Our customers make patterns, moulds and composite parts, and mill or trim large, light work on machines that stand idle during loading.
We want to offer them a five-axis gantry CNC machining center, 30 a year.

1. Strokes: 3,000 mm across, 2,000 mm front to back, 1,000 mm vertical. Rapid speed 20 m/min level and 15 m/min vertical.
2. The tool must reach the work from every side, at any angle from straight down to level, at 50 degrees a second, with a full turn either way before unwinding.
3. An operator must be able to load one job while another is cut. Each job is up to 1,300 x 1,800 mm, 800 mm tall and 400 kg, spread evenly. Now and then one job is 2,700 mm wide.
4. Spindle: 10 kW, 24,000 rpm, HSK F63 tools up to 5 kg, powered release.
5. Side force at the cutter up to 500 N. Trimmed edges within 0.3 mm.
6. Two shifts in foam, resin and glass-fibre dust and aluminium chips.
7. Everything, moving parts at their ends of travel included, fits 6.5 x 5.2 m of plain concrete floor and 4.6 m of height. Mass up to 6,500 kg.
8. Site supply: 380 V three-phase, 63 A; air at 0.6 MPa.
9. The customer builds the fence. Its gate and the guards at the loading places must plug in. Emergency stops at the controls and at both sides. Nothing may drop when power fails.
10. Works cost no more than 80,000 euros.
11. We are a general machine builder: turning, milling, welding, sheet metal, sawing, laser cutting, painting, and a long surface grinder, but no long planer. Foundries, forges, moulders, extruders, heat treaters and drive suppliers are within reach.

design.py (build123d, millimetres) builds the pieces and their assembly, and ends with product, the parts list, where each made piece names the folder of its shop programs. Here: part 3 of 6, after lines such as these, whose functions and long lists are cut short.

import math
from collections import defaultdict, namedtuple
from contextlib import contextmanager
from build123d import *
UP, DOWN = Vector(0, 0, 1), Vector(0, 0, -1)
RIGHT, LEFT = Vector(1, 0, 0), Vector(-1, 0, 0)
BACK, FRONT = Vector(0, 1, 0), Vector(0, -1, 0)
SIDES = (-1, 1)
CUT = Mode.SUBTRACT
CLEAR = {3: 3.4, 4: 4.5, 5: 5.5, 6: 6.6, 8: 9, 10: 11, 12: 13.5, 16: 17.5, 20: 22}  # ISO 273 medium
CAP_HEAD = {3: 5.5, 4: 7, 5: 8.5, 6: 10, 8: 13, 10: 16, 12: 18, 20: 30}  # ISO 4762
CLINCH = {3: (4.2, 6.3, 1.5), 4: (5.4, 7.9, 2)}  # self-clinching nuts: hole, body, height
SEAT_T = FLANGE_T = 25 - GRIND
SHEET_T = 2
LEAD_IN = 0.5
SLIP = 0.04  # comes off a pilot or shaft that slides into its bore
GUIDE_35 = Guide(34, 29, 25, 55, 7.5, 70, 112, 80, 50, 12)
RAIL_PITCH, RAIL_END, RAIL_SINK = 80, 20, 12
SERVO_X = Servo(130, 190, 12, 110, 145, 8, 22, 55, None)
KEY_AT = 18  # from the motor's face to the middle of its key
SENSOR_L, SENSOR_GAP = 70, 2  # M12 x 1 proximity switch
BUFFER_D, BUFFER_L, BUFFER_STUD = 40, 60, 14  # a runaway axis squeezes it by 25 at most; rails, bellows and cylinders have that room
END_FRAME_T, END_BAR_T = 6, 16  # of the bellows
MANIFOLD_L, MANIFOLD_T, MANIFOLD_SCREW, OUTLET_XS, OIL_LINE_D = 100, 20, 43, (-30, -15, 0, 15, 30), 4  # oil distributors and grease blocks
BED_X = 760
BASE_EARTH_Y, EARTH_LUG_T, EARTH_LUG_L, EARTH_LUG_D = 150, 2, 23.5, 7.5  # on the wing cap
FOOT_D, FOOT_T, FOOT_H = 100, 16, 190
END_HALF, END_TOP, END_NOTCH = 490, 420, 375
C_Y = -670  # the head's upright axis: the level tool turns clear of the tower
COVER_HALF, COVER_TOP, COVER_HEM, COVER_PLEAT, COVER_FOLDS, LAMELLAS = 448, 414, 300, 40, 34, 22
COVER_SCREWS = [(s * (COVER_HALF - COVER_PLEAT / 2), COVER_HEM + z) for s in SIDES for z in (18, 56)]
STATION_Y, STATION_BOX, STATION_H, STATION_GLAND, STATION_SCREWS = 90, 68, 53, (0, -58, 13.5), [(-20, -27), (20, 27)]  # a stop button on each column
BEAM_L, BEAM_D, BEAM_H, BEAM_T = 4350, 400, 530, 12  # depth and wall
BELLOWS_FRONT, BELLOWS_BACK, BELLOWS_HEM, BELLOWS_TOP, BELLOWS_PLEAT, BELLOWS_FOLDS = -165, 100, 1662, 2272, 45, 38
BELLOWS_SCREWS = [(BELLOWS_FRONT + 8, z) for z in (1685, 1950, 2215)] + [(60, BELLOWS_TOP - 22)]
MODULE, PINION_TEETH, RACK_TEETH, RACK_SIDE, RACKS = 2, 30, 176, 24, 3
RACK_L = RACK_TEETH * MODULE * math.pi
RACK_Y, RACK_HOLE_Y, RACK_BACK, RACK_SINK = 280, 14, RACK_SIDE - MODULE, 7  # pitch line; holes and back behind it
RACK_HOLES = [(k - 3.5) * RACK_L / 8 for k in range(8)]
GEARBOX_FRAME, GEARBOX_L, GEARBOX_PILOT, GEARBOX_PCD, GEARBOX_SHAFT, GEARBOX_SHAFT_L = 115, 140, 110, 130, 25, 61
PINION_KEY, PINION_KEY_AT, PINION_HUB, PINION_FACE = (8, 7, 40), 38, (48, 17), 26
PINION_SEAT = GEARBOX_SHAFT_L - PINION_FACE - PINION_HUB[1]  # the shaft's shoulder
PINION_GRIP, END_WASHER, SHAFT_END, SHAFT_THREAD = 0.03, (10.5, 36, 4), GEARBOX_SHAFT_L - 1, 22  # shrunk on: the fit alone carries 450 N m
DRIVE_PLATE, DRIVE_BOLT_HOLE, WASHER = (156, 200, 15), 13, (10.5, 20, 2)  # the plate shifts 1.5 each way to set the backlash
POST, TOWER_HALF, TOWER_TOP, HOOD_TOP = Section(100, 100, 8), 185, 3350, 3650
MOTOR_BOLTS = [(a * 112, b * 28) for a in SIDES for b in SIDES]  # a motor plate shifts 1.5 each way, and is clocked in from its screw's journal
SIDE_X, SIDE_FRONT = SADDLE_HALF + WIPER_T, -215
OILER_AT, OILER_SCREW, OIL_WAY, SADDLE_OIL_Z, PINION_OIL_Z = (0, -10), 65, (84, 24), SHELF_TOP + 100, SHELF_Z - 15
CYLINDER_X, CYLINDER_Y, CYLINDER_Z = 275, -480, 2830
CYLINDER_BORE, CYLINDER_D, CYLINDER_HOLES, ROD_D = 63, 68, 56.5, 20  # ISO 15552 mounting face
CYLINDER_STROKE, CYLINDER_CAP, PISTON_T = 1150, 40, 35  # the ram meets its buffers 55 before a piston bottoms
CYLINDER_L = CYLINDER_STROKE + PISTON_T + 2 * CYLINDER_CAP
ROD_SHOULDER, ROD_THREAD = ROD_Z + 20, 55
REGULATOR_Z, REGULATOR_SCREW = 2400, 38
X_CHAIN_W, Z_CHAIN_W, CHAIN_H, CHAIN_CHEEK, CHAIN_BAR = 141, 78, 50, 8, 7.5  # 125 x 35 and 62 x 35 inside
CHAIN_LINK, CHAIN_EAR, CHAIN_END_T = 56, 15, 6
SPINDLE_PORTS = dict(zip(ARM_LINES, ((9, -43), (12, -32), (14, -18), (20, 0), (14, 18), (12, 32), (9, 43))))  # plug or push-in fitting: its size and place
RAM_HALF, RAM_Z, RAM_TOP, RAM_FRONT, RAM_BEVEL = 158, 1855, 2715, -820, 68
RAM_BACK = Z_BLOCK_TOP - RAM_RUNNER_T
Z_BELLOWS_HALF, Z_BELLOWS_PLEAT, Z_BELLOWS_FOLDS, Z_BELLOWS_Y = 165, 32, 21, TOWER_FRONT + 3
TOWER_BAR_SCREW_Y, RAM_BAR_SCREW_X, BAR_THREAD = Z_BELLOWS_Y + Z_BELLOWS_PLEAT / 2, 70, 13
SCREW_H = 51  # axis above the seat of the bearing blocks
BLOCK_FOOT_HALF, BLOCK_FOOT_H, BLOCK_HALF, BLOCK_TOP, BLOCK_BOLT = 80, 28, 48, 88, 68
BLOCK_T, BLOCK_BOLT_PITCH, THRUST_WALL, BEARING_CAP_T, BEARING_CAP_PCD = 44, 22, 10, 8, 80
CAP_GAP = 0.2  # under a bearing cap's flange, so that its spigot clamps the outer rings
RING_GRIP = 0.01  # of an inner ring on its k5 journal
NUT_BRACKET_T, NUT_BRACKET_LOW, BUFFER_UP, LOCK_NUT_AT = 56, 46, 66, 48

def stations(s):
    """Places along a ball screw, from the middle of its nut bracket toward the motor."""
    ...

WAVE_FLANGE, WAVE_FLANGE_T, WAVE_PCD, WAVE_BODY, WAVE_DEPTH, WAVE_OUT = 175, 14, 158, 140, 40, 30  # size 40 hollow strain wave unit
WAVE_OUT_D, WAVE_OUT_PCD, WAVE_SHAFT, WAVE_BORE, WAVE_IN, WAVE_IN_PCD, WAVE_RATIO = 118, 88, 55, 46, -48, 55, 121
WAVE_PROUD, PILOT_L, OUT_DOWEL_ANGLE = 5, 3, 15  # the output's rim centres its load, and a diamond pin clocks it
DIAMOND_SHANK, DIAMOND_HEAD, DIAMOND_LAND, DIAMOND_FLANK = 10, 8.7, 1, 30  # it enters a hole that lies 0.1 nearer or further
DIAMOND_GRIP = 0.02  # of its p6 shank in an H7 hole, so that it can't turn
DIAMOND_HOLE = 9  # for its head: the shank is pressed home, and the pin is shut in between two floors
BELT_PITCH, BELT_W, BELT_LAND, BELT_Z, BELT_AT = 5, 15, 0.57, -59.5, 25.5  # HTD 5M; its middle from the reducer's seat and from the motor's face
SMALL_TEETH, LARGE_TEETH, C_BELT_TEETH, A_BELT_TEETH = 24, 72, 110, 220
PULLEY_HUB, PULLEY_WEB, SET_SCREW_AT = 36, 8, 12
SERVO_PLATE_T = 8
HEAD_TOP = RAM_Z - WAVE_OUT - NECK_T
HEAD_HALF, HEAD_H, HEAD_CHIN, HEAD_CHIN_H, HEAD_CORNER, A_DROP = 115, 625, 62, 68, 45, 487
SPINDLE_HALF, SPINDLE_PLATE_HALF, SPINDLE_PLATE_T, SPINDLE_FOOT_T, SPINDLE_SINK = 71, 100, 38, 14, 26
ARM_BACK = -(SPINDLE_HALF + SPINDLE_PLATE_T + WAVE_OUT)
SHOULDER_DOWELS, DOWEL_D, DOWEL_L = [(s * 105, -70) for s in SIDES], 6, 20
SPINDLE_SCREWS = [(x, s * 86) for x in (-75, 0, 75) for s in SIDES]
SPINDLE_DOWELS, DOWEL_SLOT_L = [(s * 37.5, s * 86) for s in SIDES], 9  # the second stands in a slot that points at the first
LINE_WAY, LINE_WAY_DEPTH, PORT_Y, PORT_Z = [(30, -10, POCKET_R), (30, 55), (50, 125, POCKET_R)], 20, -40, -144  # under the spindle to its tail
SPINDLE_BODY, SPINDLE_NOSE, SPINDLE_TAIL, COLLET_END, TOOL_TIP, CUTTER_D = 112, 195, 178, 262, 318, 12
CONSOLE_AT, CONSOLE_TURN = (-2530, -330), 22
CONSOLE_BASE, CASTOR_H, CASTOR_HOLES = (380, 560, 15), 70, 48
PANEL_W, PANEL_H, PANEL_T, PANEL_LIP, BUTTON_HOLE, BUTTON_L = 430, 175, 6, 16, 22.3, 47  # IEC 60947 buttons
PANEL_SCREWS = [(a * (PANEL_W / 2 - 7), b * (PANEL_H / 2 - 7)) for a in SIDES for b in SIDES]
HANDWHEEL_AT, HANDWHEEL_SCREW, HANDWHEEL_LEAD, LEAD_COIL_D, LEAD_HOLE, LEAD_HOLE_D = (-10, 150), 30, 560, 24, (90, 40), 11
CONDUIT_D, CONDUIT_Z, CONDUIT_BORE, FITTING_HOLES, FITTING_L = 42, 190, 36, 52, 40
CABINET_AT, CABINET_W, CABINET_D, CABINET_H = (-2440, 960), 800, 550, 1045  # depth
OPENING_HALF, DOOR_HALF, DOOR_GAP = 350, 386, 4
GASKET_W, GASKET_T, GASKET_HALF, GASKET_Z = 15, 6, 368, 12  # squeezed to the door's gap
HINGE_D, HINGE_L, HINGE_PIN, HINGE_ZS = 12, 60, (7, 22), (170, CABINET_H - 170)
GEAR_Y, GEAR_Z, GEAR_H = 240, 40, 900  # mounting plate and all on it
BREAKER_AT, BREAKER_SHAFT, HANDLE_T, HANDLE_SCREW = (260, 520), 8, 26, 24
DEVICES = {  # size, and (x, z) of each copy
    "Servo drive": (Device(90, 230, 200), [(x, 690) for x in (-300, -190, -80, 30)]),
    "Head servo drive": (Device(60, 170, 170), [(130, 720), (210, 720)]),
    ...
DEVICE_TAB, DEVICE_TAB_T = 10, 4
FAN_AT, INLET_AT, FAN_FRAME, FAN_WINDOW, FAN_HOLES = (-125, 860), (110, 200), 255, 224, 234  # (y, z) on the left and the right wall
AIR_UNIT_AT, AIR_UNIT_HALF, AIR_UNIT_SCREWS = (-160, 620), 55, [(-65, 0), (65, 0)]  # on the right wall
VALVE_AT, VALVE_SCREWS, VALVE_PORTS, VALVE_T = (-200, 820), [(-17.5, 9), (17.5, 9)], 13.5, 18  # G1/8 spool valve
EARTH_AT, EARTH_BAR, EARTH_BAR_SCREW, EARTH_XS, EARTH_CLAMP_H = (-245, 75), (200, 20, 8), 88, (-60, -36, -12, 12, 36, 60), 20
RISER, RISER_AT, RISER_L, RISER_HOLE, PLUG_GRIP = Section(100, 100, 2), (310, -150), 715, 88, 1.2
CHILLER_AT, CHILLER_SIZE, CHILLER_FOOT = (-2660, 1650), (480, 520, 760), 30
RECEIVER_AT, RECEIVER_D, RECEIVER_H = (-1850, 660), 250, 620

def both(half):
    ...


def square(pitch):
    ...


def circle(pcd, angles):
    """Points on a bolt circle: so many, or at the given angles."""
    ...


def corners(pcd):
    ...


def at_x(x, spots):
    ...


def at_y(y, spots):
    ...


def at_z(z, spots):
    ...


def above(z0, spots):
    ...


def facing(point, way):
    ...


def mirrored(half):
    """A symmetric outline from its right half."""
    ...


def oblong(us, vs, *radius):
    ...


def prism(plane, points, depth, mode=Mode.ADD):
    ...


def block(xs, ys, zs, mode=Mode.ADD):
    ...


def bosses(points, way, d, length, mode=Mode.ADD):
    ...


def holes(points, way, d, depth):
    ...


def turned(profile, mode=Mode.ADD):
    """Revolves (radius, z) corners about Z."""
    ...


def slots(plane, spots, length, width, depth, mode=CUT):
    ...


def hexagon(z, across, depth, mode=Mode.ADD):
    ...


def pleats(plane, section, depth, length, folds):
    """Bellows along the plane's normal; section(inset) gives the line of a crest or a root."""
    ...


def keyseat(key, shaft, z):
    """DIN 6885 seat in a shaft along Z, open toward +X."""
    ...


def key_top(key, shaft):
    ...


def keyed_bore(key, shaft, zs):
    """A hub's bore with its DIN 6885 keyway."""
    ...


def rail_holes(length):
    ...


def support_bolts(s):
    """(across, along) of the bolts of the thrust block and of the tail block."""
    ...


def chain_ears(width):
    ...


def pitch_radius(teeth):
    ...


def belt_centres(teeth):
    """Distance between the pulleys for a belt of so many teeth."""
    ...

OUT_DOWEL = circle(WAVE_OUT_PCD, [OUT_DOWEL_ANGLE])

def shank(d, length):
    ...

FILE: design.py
def make_clinch_nut(d):
    hole, body, h = CLINCH[d]
    with BuildPart() as nut:
        turned([(d / 2, -0.9), (hole / 2, -0.9), (hole / 2, 0), (body / 2, 0), (body / 2, h), (d / 2, h)])
    return nut.part


def make_washer(inside, outside, t):  # ISO 7089
    with BuildPart() as washer:
        turned(oblong((inside / 2, outside / 2), (0, t)))
    return washer.part


def make_dowel(d, length):  # ISO 2338 m6
    with BuildPart() as pin:
        bosses([(0, 0, 0)], UP, d, length)
        chamfer(pin.edges().filter_by(GeomType.CIRCLE), d / 10)
    return pin.part


def make_diamond_pin():
    """The round p6 shank lies under z = 0. The head is relieved along X, and bears on two lands as in DIN 6321 C."""
    r, head = (DOWEL_D + DIAMOND_GRIP) / 2, (DOWEL_D - SLIP) / 2
    waist = DIAMOND_LAND / 2 + r * math.tan(math.radians(DIAMOND_FLANK))
    with BuildPart() as pin:
        turned([*shank(2 * r, DIAMOND_SHANK), (r, 0), (head, 0), (head, DIAMOND_HEAD - 2 * LEAD_IN), (head - LEAD_IN, DIAMOND_HEAD), (0, DIAMOND_HEAD)])
        for s in SIDES:
            prism(Plane.XY, [(s * DIAMOND_LAND / 2, -r), (s * waist, 0), (s * DIAMOND_LAND / 2, r), (s * DOWEL_D, r), (s * DOWEL_D, -r)], DIAMOND_HEAD, CUT)
    return pin.part


def make_key(key):  # DIN 6885 A; its top lies on x = 0
    with BuildPart() as bar:
        slots(Plane((0, 0, 0), x_dir=UP, z_dir=LEFT), [(0, 0)], key[2], key[0], key[1], Mode.ADD)
    return bar.part


def make_levelling_foot():
    with BuildPart() as foot:
        turned([(0, 0), (FOOT_D / 2, 0), (FOOT_D / 2, FOOT_T / 2), (20, FOOT_T), (12, FOOT_T), (12, FOOT_H - 14), (0, FOOT_H - 14)])
        hexagon(FOOT_H, 17, -14)
    return foot.part


def make_buffer():
    with BuildPart() as buffer:
        turned([*shank(8, BUFFER_STUD), (4, 0), (BUFFER_D / 2, 0), (BUFFER_D / 2, BUFFER_L, 5), (0, BUFFER_L)])
    return buffer.part


def make_proximity_switch():
    """Its sensing face lies on z = 0."""
    with BuildPart() as switch:
        turned([(0, 0), (5.3, 0), (5.3, 2), (6, 2), (6, SENSOR_L), (0, SENSOR_L)])
    return switch.part

# ================================================================ bought: guides, screws, bearings
def rail_section(g, play):
    w, n, h = g.rail_w / 2 + play, g.waist / 2 + play, g.rail_h
    return mirrored([(w, 0), (w, 0.45 * h), (n, 0.58 * h), (n, 0.68 * h), (w, 0.8 * h), (w, h + play)])


def make_rail(g, length):
    tops = [(x, 0, g.rail_h) for x in rail_holes(length)]
    with BuildPart() as rail:
        prism(Plane.YZ.offset(-length / 2), rail_section(g, 0), length)
        holes(tops, DOWN, CLEAR[8], g.rail_h)
        holes(tops, DOWN, 14, RAIL_SINK)
    return rail.part


def make_guide_block(g):
    with BuildPart() as carriage:
        block(both(g.steel_l / 2), both(g.block_w / 2), (g.gap, g.height))
        block(both(g.block_l / 2), both(g.block_w / 2 - 1), (g.gap, g.height - 2))  # end caps with wipers
        prism(Plane.YZ.offset(-g.block_l / 2), rail_section(g, 0.05), g.block_l, CUT)
        holes(at_z(g.height, square(g.holes)), DOWN, 8, g.thread)
    return carriage.part


def make_ball_screw(s):  # its ball track is left out
    at, j = stations(s), s.journal / 2
    groove, end = at.tail_shoulder - s.bearing_w, at.shoulder + s.journal_l
    with BuildPart() as screw:
        turned([(0, groove - 5), (j - LEAD_IN, groove - 5), (j, groove - 5 + LEAD_IN), (j, groove - s.clip_t - 0.1), (s.groove_d / 2, groove - s.clip_t - 0.1),
                (s.groove_d / 2, groove), (j, groove), (j, at.tail_shoulder), (s.d / 2, at.tail_shoulder), (s.d / 2, at.shoulder), (j, at.shoulder), (j, end),
                (s.end_d / 2, end), (s.end_d / 2, end + s.end_l - LEAD_IN), (s.end_d / 2 - LEAD_IN, end + s.end_l), (0, end + s.end_l)])
    return screw.part


def make_ball_nut(s):
    low = -NUT_BRACKET_T / 2 - s.flange_t
    with BuildPart() as nut:
        bosses([(0, 0, low)], UP, s.flange_d, s.flange_t)
        block(both(s.flange_d), both(s.flats / 2), (low, 0), Mode.INTERSECT)
        bosses([(0, 0, low)], UP, s.nut_d - SLIP, s.nut_l)
        holes(at_z(low, circle(s.pcd, s.angles)), UP, CLEAR[s.screw], s.flange_t)
        holes([(0, 0, low)], UP, s.d + 0.1, s.nut_l)
    return nut.part


def make_inner_ring(s):  # with the ball set, drawn as a ridge
    r, w = (s.journal - RING_GRIP) / 2, s.bearing_w
    top = s.bearing_d / 2 - 3
    with BuildPart() as ring:
        turned([(r, 0), (r + 5, 0), (r + 5, 3), (top, 3, 3), (top, w - 3, 3), (r + 5, w - 3), (r + 5, w), (r, w)])
    return ring.part


def make_outer_ring(s):
    r, w = s.bearing_d / 2, s.bearing_w
    with BuildPart() as ring:
        turned([(r, 0), (r, w), (r - 4.5, w), (r - 4.5, w - 2.97), (r - 2.97, w - 2.97), (r - 2.97, 2.97), (r - 4.5, 2.97), (r - 4.5, 0)])
    return ring.part


def make_lock_nut(s):
    r = s.journal / 2 + 7.5
    with BuildPart() as nut:
        turned([(s.journal / 2, 0), (r - 2, 0), (r, 2), (r, 14), (s.journal / 2, 14)])
        with PolarLocations(r, 4):
            Box(4, 5, 40, mode=CUT)
    return nut.part


def make_circlip(s):  # DIN 471
    with BuildPart() as clip:
        turned(oblong((s.groove_d / 2, s.journal / 2 + 3), (0, s.clip_t)))
        block((0, s.journal), both(1.5), (0, s.clip_t), CUT)
    return clip.part


def make_coupling(s):
    r, mid = s.coupling_d / 2, s.end_l
    with BuildPart() as coupling:
        turned([(s.end_d / 2, 0), (r, 0), (r, mid - 5), (r - 5, mid - 5), (r - 5, mid + 5), (r, mid + 5), (r, s.coupling_l),
                (s.motor.shaft / 2, s.coupling_l), (s.motor.shaft / 2, mid), (s.end_d / 2, mid)])
        holes([(0.7 * r, 5, z) for z in (12, s.coupling_l - 12)], BACK, 11, r)  # sunk clamp screws
    return coupling.part


# ================================================================ bought: motors and gearing
def servo_sockets(m):
    """Where the power and the encoder cable leave their plugs."""
    out = m.frame / 2 + m.frame / 6
    return [(0, out, -0.62 * m.length), (0, out, -0.9 * m.length)]


def make_servo(m):
    """Its face lies on z = 0, the shaft points along +Z and the plugs along +Y."""
    half, notch = m.frame / 2, m.pcd / math.sqrt(8) - CAP_HEAD[m.screw] / 2 - 2
    with BuildPart() as case:
        prism(Plane.XY, oblong(both(half), both(half), m.frame / 20), -0.8 * m.length)
        for a, b in square(2):  # room for the screws and their driver
            block((a * notch, a * half), (b * notch, b * half), (-m.flange, -m.length), CUT)
        turned([(0, -m.length), (0.42 * m.frame, -m.length, 4), (0.42 * m.frame, -0.8 * m.length), (0, -0.8 * m.length)])  # encoder cover
        bosses([(0, 0, 0)], UP, m.pilot - SLIP, 3)
        bosses(servo_sockets(m), FRONT, 0.17 * m.frame, 0.3 * m.frame)  # keyed plugs
        holes(at_z(0, corners(m.pcd)), DOWN, CLEAR[m.screw], m.flange)
        turned(rotor_profile(m, 0.05), CUT)
    return case.part


def rotor_profile(m, play):
    r, drum = (m.shaft - (SLIP / 2 if m.key else 0)) / 2 + play, 0.22 * m.frame + play
    return [(0, -0.7 * m.length - play), (drum, -0.7 * m.length - play), (drum, play - 20), (r, play - 20), (r, m.shaft_l - LEAD_IN), (r - LEAD_IN, m.shaft_l), (0, m.shaft_l)]


def make_servo_rotor(m):
    with BuildPart() as rotor:
        turned(rotor_profile(m, 0))
        if m.key:
            keyseat(m.key, m.shaft, KEY_AT)
    return rotor.part


def make_gearbox():
    """Its output face lies on z = 0, the motor's on z = -GEARBOX_L."""
    with BuildPart() as case:
        prism(Plane.XY, oblong(both(GEARBOX_FRAME / 2), both(GEARBOX_FRAME / 2), 8), -25)
        bosses([(0, 0, 4)], DOWN, GEARBOX_PILOT - SLIP, GEARBOX_L)
        prism(Plane.XY.offset(-GEARBOX_L), oblong(both(SERVO_X.frame / 2), both(SERVO_X.frame / 2), 8), 40)
        holes(at_z(0, corners(GEARBOX_PCD)), DOWN, 8, 18)
        holes(at_z(-GEARBOX_L, corners(SERVO_X.pcd)), UP, 8, 18)
        holes([(0, 0, -GEARBOX_L)], UP, SERVO_X.pilot, 5)
        holes([(0, 0, 4)], DOWN, GEARBOX_SHAFT + 0.1, GEARBOX_L)
        holes([(0, 0, -19.9)], DOWN, 60.1, GEARBOX_L - 29.8)
    return case.part


def make_gearbox_output():
    r = GEARBOX_SHAFT / 2
    with BuildPart() as shaft:
        turned([(0, -70), (30, -70), (30, -20), (r, -20), (r, 4.5), (r + 5, 4.5), (r + 5, PINION_SEAT), (r, PINION_SEAT),
                (r, SHAFT_END - LEAD_IN), (r - LEAD_IN, SHAFT_END), (0, SHAFT_END)])
        keyseat(PINION_KEY, GEARBOX_SHAFT, PINION_KEY_AT)
        holes([(0, 0, SHAFT_END)], DOWN, 10, SHAFT_THREAD)  # DIN 332 DR M10
    return shaft.part


def make_gearbox_input():
    with BuildPart() as hub:
        bosses([(0, 0, 10 - GEARBOX_L)], UP, 60, GEARBOX_L - 80.1)
        holes([(0, 0, -GEARBOX_L)], UP, SERVO_X.shaft, SERVO_X.shaft_l + 2)
    return hub.part


def make_rack():
    """The pitch line lies on y = 0, the teeth point to -Y."""
    pitch, lean = MODULE * math.pi, MODULE * math.tan(math.radians(20))
    flank = [(-pitch / 4 - 1.25 * lean, 1.25 * MODULE), (lean - pitch / 4, -MODULE), (pitch / 4 - lean, -MODULE), (pitch / 4 + 1.25 * lean, 1.25 * MODULE)]
    teeth = [((k + 0.5) * pitch - RACK_L / 2 + u, v) for k in range(RACK_TEETH) for u, v in flank]
    tops = [(x, RACK_HOLE_Y, RACK_SIDE) for x in RACK_HOLES]
    with BuildPart() as rack:
        prism(Plane.XY, teeth + mirrored([(RACK_L / 2, 1.25 * MODULE), (RACK_L / 2, RACK_SIDE - MODULE)]), RACK_SIDE)
        holes(tops, DOWN, CLEAR[6], RACK_SIDE)
        holes(tops, DOWN, 11, RACK_SINK)
    return rack.part


def make_pinion():
    r, pressure = MODULE * PINION_TEETH / 2, math.radians(20)

    def half_tooth(radius):
        roll = math.acos(min(1, r * math.cos(pressure) / radius))
        return (MODULE * math.pi / 4 - 0.04) / r + math.tan(pressure) - pressure - math.tan(roll) + roll

    flank = [(radius, half_tooth(radius)) for radius in (r + MODULE * k for k in (-1.25, -0.8, -0.4, 0, 0.5, 1))]
    tooth = [(radius, -a) for radius, a in flank] + flank[::-1]
    turns = [math.tau * k / PINION_TEETH for k in range(PINION_TEETH)]
    with BuildPart() as pinion:
        prism(Plane.XY.offset(GEARBOX_SHAFT_L), [(radius * math.cos(t + a), radius * math.sin(t + a)) for t in turns for radius, a in tooth], -PINION_FACE)
        bosses([(0, 0, PINION_SEAT)], UP, *PINION_HUB)
        keyed_bore(PINION_KEY, GEARBOX_SHAFT - PINION_GRIP, (PINION_SEAT, GEARBOX_SHAFT_L))
    return pinion.part


def make_reducer_housing():
    """The flange seats on z = 0 and the output looks along +Z."""
    with BuildPart() as case:
        bosses([(0, 0, -WAVE_DEPTH)], UP, WAVE_BODY - SLIP, WAVE_DEPTH + WAVE_OUT - WAVE_PROUD)
        chamfer(case.edges().filter_by(GeomType.CIRCLE), 0.8)
        bosses([(0, 0, 0)], UP, WAVE_FLANGE, WAVE_FLANGE_T)
        holes(at_z(0, circle(WAVE_PCD, 12)), UP, CLEAR[6], WAVE_FLANGE_T)
        holes([(0, 0, 2)], UP, WAVE_OUT_D + 0.1, WAVE_OUT)
        Hole(WAVE_SHAFT / 2 + 0.05)
    return case.part


def make_reducer_output():
    hole, r = WAVE_SHAFT / 2 + 0.4, (WAVE_OUT_D - SLIP) / 2
    with BuildPart() as disc:
        turned([(hole, 2.1), (r, 2.1), (r, WAVE_OUT - LEAD_IN), (r - LEAD_IN, WAVE_OUT), (hole, WAVE_OUT)])
        holes(at_z(WAVE_OUT, circle(WAVE_OUT_PCD, 12)), DOWN, 6, 10)
        holes(at_z(WAVE_OUT, OUT_DOWEL), DOWN, DOWEL_D, DIAMOND_HOLE)
    return disc.part


def make_reducer_input():
    with BuildPart() as shaft:
        turned([(WAVE_BORE / 2, WAVE_IN), (32, WAVE_IN), (32, -WAVE_DEPTH - 0.1), (WAVE_SHAFT / 2, -WAVE_DEPTH - 0.1), (WAVE_SHAFT / 2, WAVE_OUT + 1), (WAVE_BORE / 2, WAVE_OUT + 1)])
        holes(at_z(WAVE_IN, circle(WAVE_IN_PCD, 6)), UP, 4, 6)
    return shaft.part


def pulley_rim(teeth, z, width):  # the round teeth of pulleys and belts have straight flanks here
    r = pitch_radius(teeth) - BELT_LAND
    groove = [(r, -1.8), (r - 2.2, -1.1), (r - 2.2, 1.1), (r, 1.8)]
    prism(Plane.XY.offset(z - width / 2), [circle(2 * radius, [360 * (k + u / BELT_PITCH) / teeth])[0] for k in range(teeth) for radius, u in groove], width)


def make_reducer_pulley():
    with BuildPart() as pulley:
        pulley_rim(LARGE_TEETH, BELT_Z, 2 * (WAVE_IN - BELT_Z))
        holes([(0, 0, WAVE_IN - PULLEY_WEB)], DOWN, 90, 20)
        holes([(0, 0, WAVE_IN)], DOWN, WAVE_BORE, PULLEY_WEB)
        holes(at_z(WAVE_IN, circle(WAVE_IN_PCD, 6)), DOWN, CLEAR[4], PULLEY_WEB)
        turned(oblong((32.02, 38), (WAVE_IN, WAVE_IN + 3)))  # centres on the input shaft
    return pulley.part


def make_motor_pulley(m):
    low, face = SERVO_PLATE_T + 0.5, BELT_W + 2
    with BuildPart() as pulley:
        pulley_rim(SMALL_TEETH, BELT_AT, face)
        bosses([(0, 0, BELT_AT - face / 2 - 1.5), (0, 0, BELT_AT + face / 2)], UP, 43, 1.5)
        bosses([(0, 0, low)], UP, PULLEY_HUB, BELT_AT - face / 2 - low)
        keyed_bore(m.key, m.shaft, (low, BELT_AT + face))
        holes([(0, 0, SET_SCREW_AT)], RIGHT, 4, PULLEY_HUB)
    return pulley.part


def make_belt(teeth):
    """Round the reducer's pulley at the origin and the motor's on +X."""
    centres, large, small = belt_centres(teeth), pitch_radius(LARGE_TEETH), pitch_radius(SMALL_TEETH)
    wrap = math.acos((large - small) / centres)
    run = centres * math.sin(wrap)

    def point(s, out):
        """So far along the upper half from the motor's end, and so far outside the pitch line."""
        if s < small * wrap:
            return centres + (small + out) * math.cos(s / small), (small + out) * math.sin(s / small)
        if s < small * wrap + run:
            s -= small * wrap
            return centres + (small + out) * math.cos(wrap) - s * math.sin(wrap), (small + out) * math.sin(wrap) + s * math.cos(wrap)
        turn = math.pi - (teeth * BELT_PITCH / 2 - s) / large
        return (large + out) * math.cos(turn), (large + out) * math.sin(turn)

    gap = [(0.8, -BELT_LAND - 1.9), (1.6, 0.04 - BELT_LAND), (BELT_PITCH - 1.6, 0.04 - BELT_LAND), (BELT_PITCH - 0.8, -BELT_LAND - 1.9)]
    upper = [point(k * BELT_PITCH + u, out) for k in range(teeth // 2) for u, out in gap]
    a, b = [(x + (r + 1.2) * math.cos(wrap), (r + 1.2) * math.sin(wrap)) for x, r in ((0, large), (centres, small))]
    plane = Plane.XY.offset(BELT_Z - BELT_W / 2)
    with BuildPart() as belt:
        with BuildSketch(plane):
            with BuildLine():
                Line(b, a)
                ThreePointArc(a, (-large - 1.2, 0), (a[0], -a[1]))
                Line((a[0], -a[1]), (b[0], -b[1]))
                ThreePointArc((b[0], -b[1]), (centres + small + 1.2, 0), b)
            make_face()
        extrude(amount=BELT_W, dir=UP)
        prism(plane, upper + [(x, -y) for x, y in upper[::-1]], BELT_W, CUT)
    return belt.part


# ================================================================ bought: spindle; the tool points along +Z, the foot faces -Y
def spindle_shaft_profile(play):
    return [(0, -100 - play), (38 + play, -100 - play), (38 + play, 90 + play), (31.5 + play, 90 + play), (31.5 + play, SPINDLE_NOSE), (0, SPINDLE_NOSE)]


def make_spindle_housing():
    h = SPINDLE_HALF
    with BuildPart() as housing:
        prism(Plane.XY.offset(-SPINDLE_BODY), mirrored([(h, -h), (h, h - 22), (h - 22, h)]), 2 * SPINDLE_BODY)
        block(both(SPINDLE_PLATE_HALF - 2), (-h, SPINDLE_FOOT_T - h), both(SPINDLE_PLATE_HALF - 8))
        holes([(v, -h, u) for u, v in SPINDLE_SCREWS], BACK, CLEAR[8], SPINDLE_FOOT_T)
        holes([(v, -h, -u) for u, v in SPINDLE_DOWELS], BACK, DOWEL_D, SPINDLE_FOOT_T)
        turned(spindle_shaft_profile(0.05), CUT)
    return housing.part


def make_spindle_nose():
    z = SPINDLE_BODY
    with BuildPart() as nose:
        turned([(31.55, z), (66, z), (66, z + 8), (44, z + 8), (44, SPINDLE_NOSE - 16), (39, SPINDLE_NOSE - 13), (39, SPINDLE_NOSE - 3), (31.55, SPINDLE_NOSE - 3)])
        holes(at_z(z + 8, circle(112, 8)), DOWN, 10.5, 4)
    return nose.part


def make_spindle_release_cylinder():
    z = -SPINDLE_BODY
    with BuildPart() as cylinder:
        turned([(0, z), (60, z), (60, z - 8, 3), (30, z - 8), (30, -SPINDLE_TAIL + 25), (26, -SPINDLE_TAIL + 25), (26, -SPINDLE_TAIL, 4), (0, -SPINDLE_TAIL)])
        block(both(48), (PORT_Y + 8, PORT_Y + 26), (PORT_Z - 10, z - 4))  # connection block
        for d, x in SPINDLE_PORTS.values():
            bosses([(x, PORT_Y, PORT_Z)], BACK, d - 0.5, 8)
    return cylinder.part


HSK_TAPER = [(0, SPINDLE_NOSE - 25), (17.75, SPINDLE_NOSE - 25), (19, SPINDLE_NOSE)]  # DIN 69893 HSK F63: 38 across, 1 in 10


def make_spindle_shaft():
    with BuildPart() as shaft:
        turned(spindle_shaft_profile(0))
        turned([*HSK_TAPER, (0, SPINDLE_NOSE)], CUT)
    return shaft.part


def make_tool_holder():
    z = SPINDLE_NOSE
    with BuildPart() as holder:
        turned([*HSK_TAPER, (31.5, z), (31.5, z + 14), (28, z + 16), (28, z + 20), (31.5, z + 22), (31.5, z + 26), (18, z + 26),
                (18, COLLET_END - 23), (25, COLLET_END - 23), (25, COLLET_END - 6), (19, COLLET_END), (0, COLLET_END)])  # ER32 nut
        holes([(0, 0, COLLET_END)], DOWN, CUTTER_D, 40)
    return holder.part


def make_cutter():
    with BuildPart() as cutter:
        bosses([(0, 0, COLLET_END - 40)], UP, CUTTER_D, TOOL_TIP - COLLET_END + 40)
        for s in SIDES:  # two straight flutes
            prism(Plane.XY.offset(TOOL_TIP), [(s * 1.5, 0), (s * CUTTER_D, s * 2), (s * 1.5, s * CUTTER_D)], -40, CUT)
    return cutter.part


# ================================================================ bought: counterbalance, covers, chains, services
def make_balance_cylinder():
    """Its mounting face lies on z = 0 and the rod leaves downward."""
    with BuildPart() as body:
        bosses([(0, 0, 0)], UP, CYLINDER_D, CYLINDER_L)
        for z in (0, CYLINDER_L - CYLINDER_CAP):
            prism(Plane.XY.offset(z), oblong(both(37.5), both(37.5), 8), CYLINDER_CAP)
        bosses([(0, 0, 0)], DOWN, 45, 27)
        bosses([(0, 37.5, 20), (0, 37.5, CYLINDER_L - 20)], BACK, 18, 18)  # G3/8 fitting below, silencer above
        holes(at_z(0, square(CYLINDER_HOLES)), UP, 8, 17)
        holes([(0, 0, CYLINDER_CAP)], UP, CYLINDER_BORE, CYLINDER_STROKE + PISTON_T)
        holes([(0, 0, -27)], UP, ROD_D + 0.1, 70)
    return body.part


def make_balance_rod():
    """Its shoulder lies on z = 0, and a lock nut under it."""
    piston, r = CYLINDER_Z - ROD_SHOULDER + CYLINDER_CAP + CYLINDER_STROKE / 2, CYLINDER_BORE / 2 - 0.05
    with BuildPart() as rod:
        turned([*shank(16, ROD_THREAD), (8, 0), (ROD_D / 2, 0), (ROD_D / 2, piston), (r, piston), (r, piston + PISTON_T), (0, piston + PISTON_T)])
    return rod.part


def make_beam_bellows():
    def section(inset):
        return [(BELLOWS_FRONT + inset, 0), (BELLOWS_FRONT + inset, BELLOWS_TOP - BELLOWS_HEM - inset), (BELLOWS_BACK, BELLOWS_TOP - BELLOWS_HEM - inset)]

    with BuildPart() as bellows:
        pleats(Plane.YZ, section, BELLOWS_PLEAT, BEAM_L / 2 - SIDE_X - 2 * END_FRAME_T, BELLOWS_FOLDS)
    return bellows.part


def make_beam_bellows_frame():
    with BuildPart() as end:
        block(both(END_FRAME_T / 2), (BELLOWS_FRONT, BELLOWS_BACK), (0, BELLOWS_TOP - BELLOWS_HEM))
        block(both(END_FRAME_T / 2), (BELLOWS_FRONT + BELLOWS_PLEAT, BELLOWS_BACK), (0, BELLOWS_TOP - BELLOWS_HEM - BELLOWS_PLEAT), CUT)
        holes(at_x(-END_FRAME_T / 2, above(BELLOWS_HEM, BELLOWS_SCREWS)), RIGHT, 5, END_FRAME_T)
    return end.part


def make_tower_bellows():
    with BuildPart() as bellows:
        pleats(Plane.XY, lambda inset: mirrored([(Z_BELLOWS_HALF, inset)]), Z_BELLOWS_PLEAT, TOWER_TOP - RAM_TOP - END_BAR_T, Z_BELLOWS_FOLDS)
    return bellows.part


def make_tower_bellows_bar():
    with BuildPart() as bar:
        Box(2 * TOWER_HALF, Z_BELLOWS_PLEAT, END_BAR_T)
        for s in SIDES:
            holes([(s * TOWER_HALF, 0, 0)], LEFT * s, 5, BAR_THREAD)
    return bar.part


def make_ram_bellows_bar():
    with BuildPart() as bar:
        block(both(Z_BELLOWS_HALF), (0, Z_BELLOWS_Y + Z_BELLOWS_PLEAT - RAM_BACK), both(END_BAR_T / 2))
        holes([(x, 0, 0) for x in both(RAM_BAR_SCREW_X)], BACK, 5, BAR_THREAD)
    return bar.part


def make_bed_bellows(length):
    """Pleats under stainless lamellas that overlap like shingles."""
    top, step = COVER_TOP - COVER_HEM, length / LAMELLAS
    shingles = [point for k in range(LAMELLAS) for point in ((-k * step, top + 0.5), (2 - (k + 1) * step, END_TOP - COVER_HEM))]

    def section(inset):
        return mirrored([(COVER_HALF - inset, 0), (COVER_HALF - inset, top - inset)])

    with BuildPart() as bellows:
        pleats(Plane.XZ, section, COVER_PLEAT, length, COVER_FOLDS)
        prism(Plane.YZ.offset(-COVER_HALF - 1), [(0, top - 1), *shingles, (-length, top + 0.5), (-length, top - 1)], 2 * COVER_HALF + 2)
    return bellows.part


def make_bed_bellows_frame():
    with BuildPart() as end:
        block(both(COVER_HALF), both(END_FRAME_T / 2), (0, COVER_TOP - COVER_HEM))
        block(both(COVER_HALF - COVER_PLEAT), both(END_FRAME_T / 2), (0, COVER_TOP - COVER_HEM - COVER_PLEAT), CUT)
        holes(at_y(-END_FRAME_T / 2, above(COVER_HEM, COVER_SCREWS)), BACK, 5, END_FRAME_T)
    return end.part


def make_cable_chain(width, radius, run):
    """Both ends lie on x = 0, a radius to each side of the X axis; the bend lies toward +X."""
    def band(half):
        with BuildSketch() as loop:
            SlotCenterToCenter(2 * run, 2 * (radius + half))
            SlotCenterToCenter(2 * run, 2 * (radius - half), mode=CUT)
            split(bisect_by=Plane.YZ)
        return loop.sketch

    straight = [Pos(x, s * radius) * Rot(0, 0, 90) for s in SIDES for x in range(CHAIN_LINK, run - 10, CHAIN_LINK)]
    count = round(math.pi * radius / CHAIN_LINK)
    bend = [Pos(run, 0) * Rot(0, 0, 180 * (k + 0.5) / count - 90) * Pos(radius, 0) for k in range(count)]
    with BuildPart() as chain:
        extrude(band(CHAIN_H / 2), amount=width / 2, both=True)
        extrude(band(CHAIN_H / 2 - CHAIN_BAR), amount=width / 2 - CHAIN_CHEEK, both=True, mode=CUT)  # the shelf between the layers is left out
        with Locations(*straight, *bend):  # gaps between the crossbars
            Box(CHAIN_H + 10, CHAIN_LINK / 8, width - 2 * CHAIN_CHEEK, mode=CUT)
    return chain.part


def make_chain_end(width):
    """Its ears seat on z = 0; the last link is clipped into its collar."""
    with BuildPart() as end:
        prism(Plane.XY, oblong(both(width / 2 + CHAIN_EAR + 9), both(CHAIN_H / 2 + 3), 5), CHAIN_END_T)
        block(both(width / 2 + 3), both(CHAIN_H / 2 + 3), (0, 30))
        block(both(width / 2), both(CHAIN_H / 2), (CHAIN_END_T, 30), CUT)
        block(both(width / 2 - CHAIN_CHEEK), both(CHAIN_H / 2 - CHAIN_BAR), (0, 30), CUT)
        holes(at_z(0, chain_ears(width)), UP, CLEAR[5], CHAIN_END_T)
    return end.part


def make_air_regulator():
    """Its foot seats on z = 0."""
    with BuildPart() as regulator:
        prism(Plane.XY, oblong(both(20), both(REGULATOR_SCREW + 8), 5), DEVICE_TAB_T)
        prism(Plane.XY, oblong(both(22), both(26), 5), 34)
        turned([(0, 34), (17, 34), (15, 54, 3), (0, 54)])  # knob
        bosses([(22, 0, 20)], RIGHT, 36, 16)  # gauge
        holes([(0, s * REGULATOR_SCREW, 0) for s in SIDES], UP, CLEAR[5], DEVICE_TAB_T)
    return regulator.part


def make_air_service_unit():
    """Its bracket seats on z = 0; the air goes in at +X and leaves at -X, and the bowl hangs toward -Y."""
    with BuildPart() as unit:
        prism(Plane.XY, oblong(both(AIR_UNIT_HALF + 20), both(20), 5), DEVICE_TAB_T)
        prism(Plane.XY, oblong(both(AIR_UNIT_HALF), both(22), 4), 54)
        bosses([(38, 22, 30)], BACK, 24, 28)  # shut-off valve
        bosses([(0, 22, 30)], BACK, 32, 45)  # regulator
        bosses([(-38, 22, 30)], BACK, 22, 35)  # pressure switch
        bosses([(0, -22, 30)], FRONT, 40, 95)  # filter bowl
        bosses([(0, 0, 54)], UP, 40, 14)  # gauge
        holes(at_z(0, AIR_UNIT_SCREWS), UP, CLEAR[4], DEVICE_TAB_T)
    return unit.part


def make_tool_valve():
    """It seats on z = 0: supply and exhaust toward -Y, outlet toward +Y, coil toward +X."""
    with BuildPart() as valve:
        block((-27, 60), both(VALVE_PORTS), (0, VALVE_T))
        block((35, 60), (VALVE_PORTS, 38.5), (1, VALVE_T - 1))  # plug
        bosses([(60, 27.5, VALVE_T / 2)], RIGHT, 13, 8)
        bosses([(8, -VALVE_PORTS, VALVE_T / 2)], FRONT, 12, 4)  # silencer
        holes(at_z(0, VALVE_SCREWS), UP, 3.3, VALVE_T)
    return valve.part


def make_lubricator():
    with BuildPart() as oiler:
        prism(Plane.XY, oblong(both(30), both(OILER_SCREW + 10), 6), DEVICE_TAB_T)
        prism(Plane.XY, oblong(both(58), both(52), 12), 140)
        prism(Plane.XY.offset(140), oblong(both(50), both(30), 8), 60)
        holes([(0, s * OILER_SCREW, 0) for s in SIDES], UP, CLEAR[5], DEVICE_TAB_T)
    return oiler.part


def make_oil_distributor():
    """It seats on z = 0, with its outlets toward -Y."""
    with BuildPart() as bar:
        block(both(MANIFOLD_L / 2), both(MANIFOLD_T / 2), (0, MANIFOLD_T))
        bosses([(x, 0, MANIFOLD_T / 2) for x in OUTLET_XS], FRONT, 10, MANIFOLD_T)
        holes([(x, 0, 0) for x in both(MANIFOLD_SCREW)], UP, CLEAR[5], MANIFOLD_T)
    return bar.part


def make_grease_block():
    with BuildPart() as bar:
        add(make_oil_distributor())
        bosses([(x, 0, MANIFOLD_T / 2) for x in OUTLET_XS], BACK, 6.5, MANIFOLD_T)  # DIN 71412 nipples
    return bar.part


def make_air_receiver():
    r = RECEIVER_D / 2
    with BuildPart() as tank:
        turned([(0, 0), (r - 15, 0), (r - 15, 50), (r, 70), (r, RECEIVER_H - 50, 80), (25, RECEIVER_H - 50), (25, RECEIVER_H), (0, RECEIVER_H)])
    return tank.part


def make_chiller():
    w, depth, h = CHILLER_SIZE
    with BuildPart() as chiller:
        prism(Plane.XY.offset(CHILLER_FOOT), oblong(both(w / 2), both(depth / 2), 15), h - CHILLER_FOOT)
        slots(Plane.XZ.offset(-depth / 2), [(0, 120 + 28 * k) for k in range(14)], w - 120, 12, 6)
        holes([(0, 40, h)], DOWN, 300, 8)
    return chiller.part


# ================================================================ bought: controls
def make_castor():
    """Its plate seats on z = 0."""
    with BuildPart() as fork:
        prism(Plane.XY, oblong(both(30), both(30), 5), -2)
        bosses([(0, 0, -2)], DOWN, 40, 10)
        prism(Plane.XZ.offset(-14.5), [(14, -12), (-18, -12), (-32, -48, 5), (-18, -54, 5)], 29)
        block(both(40), both(12.5), (-15, -60), CUT)
        bosses([(-23, -17, 25 - CASTOR_H)], BACK, 6.5, 34)
        prism(Plane.XZ.offset(-12), [(-16, -12), (-40, -13), (-72, -18), (-72, -20.5), (-40, -15.5), (-16, -14.5)], 24)  # brake pedal
        holes(at_z(0, square(CASTOR_HOLES)), DOWN, CLEAR[6], 2)
    return fork.part


def make_castor_wheel():
    with BuildPart() as wheel:
        bosses([(-23, -10, 25 - CASTOR_H)], BACK, 50, 20)
        fillet(wheel.edges().filter_by(GeomType.CIRCLE), 3)
        bosses([(-23, -12.5, 25 - CASTOR_H)], BACK, 14, 25)
        holes([(-23, -12.5, 25 - CASTOR_H)], BACK, 6.5, 25)
    return wheel.part


def make_panel(depth):
    with BuildPart() as panel:
        prism(Plane.XY, oblong(both(PANEL_W / 2), both(PANEL_H / 2), 6), PANEL_T)
        block(both(PANEL_W / 2 - PANEL_LIP), both(PANEL_H / 2 - PANEL_LIP), (-depth, 0))
        holes(at_z(0, PANEL_SCREWS), UP, CLEAR[4], PANEL_T)
    return panel.part


def make_screen():
    with BuildPart() as screen:
        block((-160, 25), (-45, 65), (PANEL_T, PANEL_T + 1))
    return screen.part


def make_keys(centre, columns, rows, pitch=19):
    with BuildPart() as mat:
        with Locations((*centre, PANEL_T)):
            Box(columns * pitch, rows * pitch, 0.5, align=(Align.CENTER, Align.CENTER, Align.MIN))
            with GridLocations(pitch, pitch, columns, rows):
                Box(pitch - 5, pitch - 5, 3, align=(Align.CENTER, Align.CENTER, Align.MIN))
    return mat.part


def make_dial(x):
    with BuildPart() as dial:
        bosses([(x, 0, PANEL_T)], UP, 46, 5)
        bosses([(x, 0, PANEL_T)], UP, 30, 22)
    return dial.part


def make_button_body():
    """The collar seats on z = 0."""
    with BuildPart() as body:
        turned([(0, -BUTTON_L), (10, -BUTTON_L), (10, -13), (11, -13), (11, 0), (14.75, 0), (14.75, 9), (0, 9)])
    return body.part


def make_stop_head():
    with BuildPart() as head:
        turned([(0, 9), (10, 9), (10, 20), (20, 20), (20, 39, 10), (0, 39)])
    return head.part


def make_button_cap():
    with BuildPart() as cap:
        turned([(0, 9), (11, 9), (11, 13, 1.5), (0, 13)])
    return cap.part


def make_stop_station():
    """Its back seats on z = 0; the screws, which lie under its lid, stand in wells here"""
    with BuildPart() as box:
        prism(Plane.XY, oblong(both(STATION_BOX / 2), both(STATION_BOX / 2), 5), STATION_H)
        bosses([(0, 0, STATION_H)], UP, 29.5, 9)  # collar
        bosses([STATION_GLAND], BACK, 22, 25)
        holes(at_z(0, STATION_SCREWS), UP, CLEAR[4], DEVICE_TAB_T)
        holes(at_z(DEVICE_TAB_T, STATION_SCREWS), UP, 9, STATION_H)
    return box.part


def make_guard_socket():
    with BuildPart() as socket:
        add(make_button_body())
        holes([(0, 0, 0)], UP, 12, 9)
    return socket.part


def make_earth_bar():
    """It seats on z = 0; each conductor has a clamp of its own."""
    length, w, t = EARTH_BAR
    with BuildPart() as bar:
        block(both(length / 2), both(w / 2), (0, t))
        for x in EARTH_XS:
            block((x - 7, x + 7), both(w / 2), (t, EARTH_CLAMP_H))
        holes([(x, 0, 0) for x in both(EARTH_BAR_SCREW)], UP, CLEAR[8], t)
    return bar.part


def make_earth_lug():
    """Its palm seats on z = 0, and the wire leaves along +X."""
    with BuildPart() as lug:
        prism(Plane.XY, oblong((-6.5, 14), both(6.5), 4), EARTH_LUG_T)
        bosses([(EARTH_LUG_L, 0, EARTH_LUG_D / 2 + 0.25)], LEFT, EARTH_LUG_D, 12)
        Hole(4.2)
    return lug.part


def make_hinge_pin():
    with BuildPart() as half:
        bosses([(0, 0, 0)], DOWN, HINGE_D, HINGE_L / 2)
        block(both(HINGE_D / 4), (0, HINGE_D / 2), (-HINGE_L / 2, 0))
        bosses([(0, 0, 0)], UP, HINGE_PIN[0] - 0.1, HINGE_PIN[1])
    return half.part


def make_hinge_barrel():
    with BuildPart() as half:
        bosses([(0, 0, 0)], UP, HINGE_D, HINGE_L / 2)
        block((0, HINGE_D / 2), both(HINGE_D / 4), (0, HINGE_L / 2))
        block((0, HINGE_D), (-HINGE_D / 4, 0), (0, HINGE_L / 2))  # its leaf lies on the door's face
        holes([(0, 0, 0)], UP, HINGE_PIN[0], HINGE_PIN[1] + 1)
    return half.part


def make_door_gasket():
    with BuildPart() as gasket:
        block(both(GASKET_HALF), (0, GASKET_T), (GASKET_Z, CABINET_H - GASKET_Z))
        block(both(GASKET_HALF - GASKET_W), (0, GASKET_T), (GASKET_Z + GASKET_W, CABINET_H - GASKET_Z - GASKET_W), CUT)
    return gasket.part


def make_handwheel():
    """A pendant in its holder, whose back lies on x = 0."""
    with BuildPart() as pendant:
        prism(Plane.YZ, oblong(both(36), both(75), 14), 36)
        bosses([(36, 0, -28)], RIGHT, 60, 16)
        bosses([(36, s * 17, 42) for s in SIDES], RIGHT, 18, 14)
        holes([(0, 0, s * HANDWHEEL_SCREW) for s in SIDES], RIGHT, 4, 10)
    return pendant.part


def make_device(name):
    """Cabinet gear: its back lies on y = 0, with a fixing tab above and below."""
    w, h, depth = DEVICES[name][0]
    with BuildPart() as device:
        block(both(w / 2), (-depth, 0), both(h / 2))
        block(both(w / 2), (-DEVICE_TAB_T, 0), both(h / 2 + 2 * DEVICE_TAB))
        holes([(0, 0, s * (h / 2 + DEVICE_TAB)) for s in SIDES], FRONT, CLEAR[5], DEVICE_TAB_T)
        block(both(0.3 * w), (-depth, 2 - depth), (0.2 * h, 0.38 * h), CUT)  # display
        block(both(0.35 * w), (-depth - 10, -depth), (-0.42 * h, -0.2 * h))  # terminals
    return device.part


def make_main_breaker():
    with BuildPart() as breaker:
        add(make_device("Main breaker"))
        block(both(BREAKER_SHAFT / 2), (-GEAR_Y - CABINET_D / 2 - DOOR_GAP - SHEET_T - HANDLE_T, 0), both(BREAKER_SHAFT / 2))
    return breaker.part


def make_breaker_handle():
    """It stays on the door, and lets go of the breaker's shaft only when switched off."""
    socket = both(BREAKER_SHAFT / 2 + 0.8)
    with BuildPart() as handle:
        prism(Plane.XZ, oblong(both(33), both(33), 5), 12)
        prism(Plane.XZ, oblong(both(8), both(30), 6), HANDLE_T + 8)
        block(socket, (-HANDLE_T - 4, 0), socket, CUT)
        holes([(x, 0, 0) for x in both(HANDLE_SCREW)], FRONT, 4, 10)
    return handle.part


def make_inlet_filter():
    """Its louvred frame seats on z = 0, and the mat lies behind it."""
    mat = both(FAN_WINDOW / 2 - 1)
    with BuildPart() as grille:
        prism(Plane.XY, oblong(both(FAN_FRAME / 2), both(FAN_FRAME / 2), 6), PANEL_T)
        prism(Plane.XY, oblong(mat, mat, 15), -20)
        slots(Plane.XY.offset(PANEL_T), [(s * 52, 18 * k) for s in SIDES for k in range(-5, 6)], 96, 9, -PANEL_T - 20)
        holes(at_z(0, square(FAN_HOLES)), UP, CLEAR[4], PANEL_T)
    return grille.part


def make_filter_fan():
    with BuildPart() as fan:
        add(make_inlet_filter())
        turned(oblong((102, 106), (-100, -20)))
        bosses([(0, 0, -20)], DOWN, 80, 70)  # its motor; the blades are left out
    return fan.part


def make_grommet(hole, wall):
    """The wall lies below z = 0."""
    r = hole / 2
    with BuildPart() as grommet:
        turned([(r - 2.5, 3), (r + 3, 3, 2), (r + 3, 0), (r, 0), (r, -wall), (r + 1, -wall), (r - 0.5, -wall - 3), (r - 2.5, -wall - 3)])
    return grommet.part


def make_cable_seal(hole, wall, lines):
    """A split insert that grips each line in a hole of its own."""
    with BuildPart() as seal:
        add(make_grommet(hole + PLUG_GRIP, wall))
        bosses([(0, 0, 3)], DOWN, hole - 4, wall + 6)
        for d, x, y in lines.values():
            holes([(x, y, 3)], DOWN, d, wall + 6)
    return seal.part


def make_cable_gland():
    with BuildPart() as gland:
        hexagon(0, 46, 8)
        turned([(0, -12), (20, -12), (20, 8), (22, 8), (22, 34, 6), (0, 34)])
        Hole(13)
    return gland.part


def make_conduit_fitting():
    """Its flange seats on z = 0; the claws in its socket catch in the conduit's ribs."""
    half = FITTING_HOLES / 2 + 7
    with BuildPart() as fitting:
        prism(Plane.XY, oblong(both(half), both(half), 6), DEVICE_TAB_T)
        bosses([(0, 0, 0)], UP, CONDUIT_D + 10, FITTING_L)
        holes([(0, 0, 2 * DEVICE_TAB_T)], UP, CONDUIT_D, FITTING_L)
        holes([(0, 0, 0)], UP, CONDUIT_BORE - 2, FITTING_L)
        holes(at_z(0, square(FITTING_HOLES)), UP, CLEAR[4], DEVICE_TAB_T)
    return fitting.part


# ================================================================ putting it together
places = defaultdict(list)  # piece: where its copies lie
bodies = defaultdict(list, frame=[])
joins, slings, stops, couples, joints, drives = [], [], [], [], [], []
benches = [[]]  # the order of assembly, and the groups that are being built aside
HERE = Location()

class Fitter:
    """Places copies on one body, in a frame of its own, and notes each step of the assembly."""

    def __init__(self, body, frame=HERE):
        self.body, self.frame = body, frame

    def at(self, place):
        return Fitter(self.body, self.frame * (place.location if isinstance(place, Plane) else place))

    def on(self, body):
        return Fitter(body, self.frame)

    def point(self, *p):
        return (self.frame * Pos(*p)).position

    def way(self, way):
        return [round(v, 6) for v in self.point(way) - self.frame.position]

    def copy(self, piece, place=HERE):
        places[piece].append(self.frame * place)
        name = f"{piece}-{len(places[piece])}"
        bodies[self.body].append(name)
        return name

    def step(self, names, way=UP, travel=100, then=()):
        """then: further moves on the way out."""
        benches[-1].append({"put": list(names)} | ({"path": [self.way(move) for move in (way * travel, *then)]} if then else {"from": self.way(way), "travel": travel}))

    def put(self, piece, place=HERE, way=UP, travel=100, **held):
        """held: the kind of join, and the copies that it is made to."""
        name = self.copy(piece, place)
        self.step([name], way, travel)
        joins.extend([name, other, kind] for kind, others in held.items() for other in others)
        return name

    def fasten(self, piece, points, way=UP, travel=None, then=()):
        names = [self.copy(piece, facing(p, way)) for p in points]
        self.step(names, way, travel or int(piece.rpartition("x")[2]) + 15, then)
        return names

    def press(self, piece, points, way, into, travel=12):
        joins.extend([name, into, "press"] for name in self.fasten(piece, points, way, travel))

    @contextmanager
    def aside(self, name, way=UP, travel=300, path=None, **more):
        benches.append([])
        yield
        steps = benches.pop()
        benches[-1].append({"group": name, "steps": steps})
        benches[-1].append({"put": ["@" + name]} | ({"path": path} if path else {"from": self.way(way), "travel": travel}) | more)

    def joint(self, name, kind, moves, axis=UP, **more):
        joints.append({"name": name, "type": kind, "on": self.body, "moves": moves, "at": list(self.frame.position), "axis": self.way(axis), **more})


def handed(side, x=0, y=0, z=0):
    """A flat piece drawn for the right side, turned over for the left."""
    return Pos(side * x, y, z) * Rot(0, 90 - 90 * side, 0)


def outward(side, x=0, y=0, z=0):
    """An upright piece drawn for the right side, turned round for the left."""
    return Pos(side * x, y, z) * Rot(0, 0, 90 - 90 * side)


plugs, earths, manifolds, switches = {}, {}, {}, defaultdict(list)  # where the cables end


def weld_seat(seat, axis, guide, onto):
    """Seat and strip are welded along their outer feet: no bead lies in the rail's corner."""
    seat.put(f"{axis} rail seat", weld=[onto])
    seat.put(f"{axis} datum strip", Pos(0, -guide.rail_w / 2, 0), weld=[onto])


def fit_rail(seat, axis, guide, length, moving, blocks):
    rail = seat.at(Pos(0, 0, SEAT_T))
    rail.put(f"{axis} rail")
    rail.fasten(f"Cap screw M8x{35 if guide is GUIDE_35 else 30}", [(x, 0, guide.rail_h - RAIL_SINK) for x in rail_holes(length)])
    for side, x in zip(SIDES, blocks):
        rail.on(moving).put(f"{axis} guide block", Pos(x, 0, 0), RIGHT * side, length / 2 - side * x + guide.block_l / 2 + 5)


def fit_switches(wall, axis, spots, reach, nut_z):
    """Proximity switches that look along +Z and stand reach above z = 0."""
    wall.fasten("Proximity switch", at_z(reach, spots), DOWN, SENSOR_L + 10)
    wall.fasten("Switch nut", at_z(nut_z, spots), DOWN if nut_z else UP, SENSOR_L)
    switches[axis] += [wall.point(x, y, reach - SENSOR_L) for x, y in spots]


def fit_servo(face, axis, motor, rotor, rated, peak, speed, **more):
    """Case and rotor, as one unit; face has the shaft along +Z."""
    pair = [face.copy(f"{axis[0]} servo"), face.on(rotor).copy(f"{axis[0]} servo rotor")]
    face.step(pair, DOWN, motor.shaft_l + 15)
    face.fasten({12: "Cap screw M12x30", 8: "Cap screw M8x25", 6: "Cap screw M6x16", 5: "Cap screw M5x16"}[motor.screw], at_z(-motor.flange, corners(motor.pcd)), DOWN, motor.length + 20)
    face.joint(rotor, "hinge", rotor)
    drives.append({"joint": axis, "by": pair, "rated": rated, "peak": peak, "speed": speed, **more})
    plugs[axis] = [face.point(p) for p in servo_sockets(motor)]
    return pair[1]


def fit_ball_screw(fixed, axis, s, moving, **rating):
    """The screw is built up with its nut, bracket and bearing blocks, and laid on its pads; the motor's plate is then set in line with it."""
    at, kind, spin = stations(s), axis[0], f"{axis} screw"
    turning, slide = fixed.on(spin), fixed.on(moving)
    thrust_bolts, tail_bolts = support_bolts(s)

    def bearing(name, z, way):
        rings = [turning.copy(f"{kind} {name} bearing inner", Pos(0, 0, z)), fixed.copy(f"{kind} {name} bearing outer", Pos(0, 0, z))]
        fixed.step(rings, way, 130)
        joins.append([rings[0], screw, "press"])

    with fixed.aside(f"{axis} screw set", BACK):
        screw, nut = turning.copy(f"{kind} ball screw"), slide.copy(f"{kind} ball nut")
        fixed.step([screw, nut])
        bracket = slide.put(f"{kind} nut bracket", travel=at.motor)
        slide.fasten(f"Cap screw M{s.screw}x{s.flange_t + 18}", at_z(-NUT_BRACKET_T / 2 - s.flange_t, circle(s.pcd, s.angles)), DOWN)
        fixed.put(f"{kind} thrust block", Pos(0, 0, at.thrust), travel=140)
        for k in range(2):  # back to back
            bearing("thrust", at.shoulder + k * s.bearing_w, UP)
        fixed.put(f"{kind} bearing cap", Pos(0, 0, at.thrust + BLOCK_T + CAP_GAP))
        fixed.fasten("Cap screw M6x20", at_z(at.thrust + BLOCK_T + CAP_GAP + BEARING_CAP_T, corners(BEARING_CAP_PCD)))
        turning.put(f"{kind} bearing spacer", Pos(0, 0, at.shoulder + 2 * s.bearing_w))
        turning.put(f"{kind} lock nut", Pos(0, 0, at.shoulder + LOCK_NUT_AT))
        coupling = turning.put(f"{kind} coupling", Pos(0, 0, at.shoulder + s.journal_l + 4), clamp=[screw])
        bearing("tail", at.tail_shoulder - s.bearing_w, DOWN)
        turning.put(f"{kind} circlip", Pos(0, 0, at.tail_shoulder - s.bearing_w - s.clip_t), DOWN, snap=[screw])
        fixed.put(f"{kind} tail block", Pos(0, 0, at.tail - BLOCK_T), DOWN)
        for end, z, way in ((-s.away, at.tail, UP), (s.toward, at.thrust, DOWN)):
            stops.append({"joint": axis, "at": end, "between": [bracket, *fixed.fasten("Buffer", [(0, BUFFER_UP, z)], way, 30)]})
    fixed.fasten("Cap screw M10x50", at_y(BLOCK_FOOT_H - SCREW_H, thrust_bolts + tail_bolts), BACK)
    fixed.put(f"{kind} motor plate", Pos(0, 0, at.motor))
    fixed.fasten("Washer", at_z(at.motor, MOTOR_BOLTS), UP, 15)
    fixed.fasten("Cap screw M10x40", at_z(at.motor + WASHER[2], MOTOR_BOLTS))
    rotor = fit_servo(fixed.at(Pos(0, 0, at.motor) * Rot(180, 0, 0) * Rot(0, 0, -90 * (kind == "Y"))), axis, s.motor, spin, **rating)
    joins.append([coupling, rotor, "clamp"])
    couples.append({"follows": spin, "drive": axis, "ratio": -360 / s.lead, "between": [screw, nut], "unit": True})


def fit_hub(shaft, key_piece, key, d, key_z, hub, screw, screw_z):
    """Key, hub and the set screw that bears on the key."""
    shaft.put(key_piece, Pos(key_top(key, d), 0, key_z), RIGHT, 10)
    name = shaft.put(hub, travel=60)
    shaft.fasten(screw, [(key_top(key, d) + int(screw.rpartition("x")[2]), 0, screw_z)], RIGHT)
    return name


def fit_rotary_drive(seat, axis, moving, motor, face, motor_way, screw, screws):
    """Strain wave unit, servo on its slotted plate, and the 3 to 1 belt between them."""
    fast, rotor = seat.on(f"{axis} input"), f"{axis} rotor"
    unit = [seat.copy("Reducer housing"), seat.on(moving).copy("Reducer output"), fast.copy("Reducer input")]
    seat.step(unit)
    seat.fasten("Cap screw M6x30", at_z(WAVE_FLANGE_T, circle(WAVE_PCD, 12)), travel=80)
    seat.joint(fast.body, "hinge", fast.body)
    large = fast.put("Reducer pulley", way=DOWN)
    fast.fasten("Cap screw M4x12", at_z(WAVE_IN - PULLEY_WEB, circle(WAVE_IN_PCD, 6)), DOWN)
    with seat.aside(f"{axis} motor set", motor_way, 200):
        seat.at(face).put(f"{axis} motor plate", Rot(180, 0, 0))
        fit_servo(seat.at(face), axis, motor, rotor, rated=320, peak=600, speed=50)  # the smaller motor: 1.27 N m, 363 to 1, 70%
        small = fit_hub(seat.at(face).on(rotor), f"{axis} motor key", motor.key, motor.shaft, KEY_AT, f"{axis} motor pulley", "Set screw M4x6", SET_SCREW_AT)
    seat.fasten(screw, screws, DOWN)
    belt = seat.copy(f"{axis} belt")
    benches[-1].append({"put": [belt], "in_place": "wound"})  # endless: slipped over the pulleys, then tensioned at the slots
    couples.append({"follows": fast.body, "drive": axis, "ratio": WAVE_RATIO, "between": [unit[2], unit[1]], "unit": True})
    couples.append({"follows": rotor, "drive": fast.body, "between": [small, large], "belt": belt})


def fit_between(link, piece, place, ends, join, way, travel):
    """A bellows or a chain comes with its two end pieces, each of which is screwed to its own body."""
    with link.aside(f"{piece} {len(places[piece]) + 1}", way, travel):
        middle = link.copy(piece, place)
        names = [end.copy(name) for end, name in ends]
        link.step([middle, *names])
    joins.extend([name, middle, join] for name in names)
    slings.append([middle, *(end.body for end, _ in ends)])  # it folds or rolls with the axis and never comes taut


def fit_bellows(moving, piece, place, ends, way):
    fit_between(moving, piece, place, ends, "glue", way, 300)  # bonded to its end frames as sold; the inner frames, which ride on the ways, are left out


def fit_chain(fixed, axis, width, place, ends, way, sheet=0):
    """Its ends are screwed to tapped plates, or bolted through a sheet."""
    fit_between(fixed, f"{axis} cable chain", place.location, [(end, f"{axis} chain end") for end in ends], "clamp", way, 100)  # the end links clip on pins
    for end in ends:
        end.fasten("Cap screw M5x16" if sheet else "Cap screw M5x12", at_z(CHAIN_END_T, chain_ears(width)))
        if sheet:
            end.fasten("Nyloc nut M5", at_z(-sheet, chain_ears(width)), DOWN, 15)


def fit_diamond_pin(link, point, way, toward, into):
    """Its relieved sides look toward the pilot or round dowel that it works with."""
    link.at(Plane(point, x_dir=Vector(toward) - Vector(point), z_dir=way)).put("Diamond pin", travel=DOWEL_L, press=[into])


def fit_manifold(seat, piece):
    seat.put(piece, travel=30)
    seat.fasten("Cap screw M5x30", [(x, 0, MANIFOLD_T) for x in both(MANIFOLD_SCREW)])
    manifolds[seat.body] = seat.at(Pos(0, 0, MANIFOLD_T / 2))


def fit_earth_stud(sheet, name, t):
    """Through a sheet whose inner face lies on z = 0; the paint is masked under it."""
    sheet.fasten("Button screw M5x10", [(0, 0, -t)], DOWN)
    sheet.fasten("Nyloc nut M5", [(0, 0, 0)], UP, 15)
    earths[name] = [sheet.point(0, 0, z) for z in (10 - t, 60)]


frame, saddle, ram = Fitter("frame"), Fitter("saddle"), Fitter("ram")
head = Fitter("head", Pos(0, C_Y, HEAD_TOP))
c_seat = ram.at(Plane((0, C_Y, RAM_Z), x_dir=BACK, z_dir=DOWN))
a_seat = head.at(Plane((0, ARM_BACK, -A_DROP), x_dir=UP, z_dir=BACK))
spindle = head.on("spindle").at(Plane((0, 0, -A_DROP), x_dir=UP, z_dir=LEFT))
beds = {axis: frame.at(Pos(side * BED_X, 0, 0)) for side, axis in zip(SIDES, ("Y1", "Y2"))}
console = frame.at(Pos(*CONSOLE_AT) * Rot(0, 0, CONSOLE_TURN))
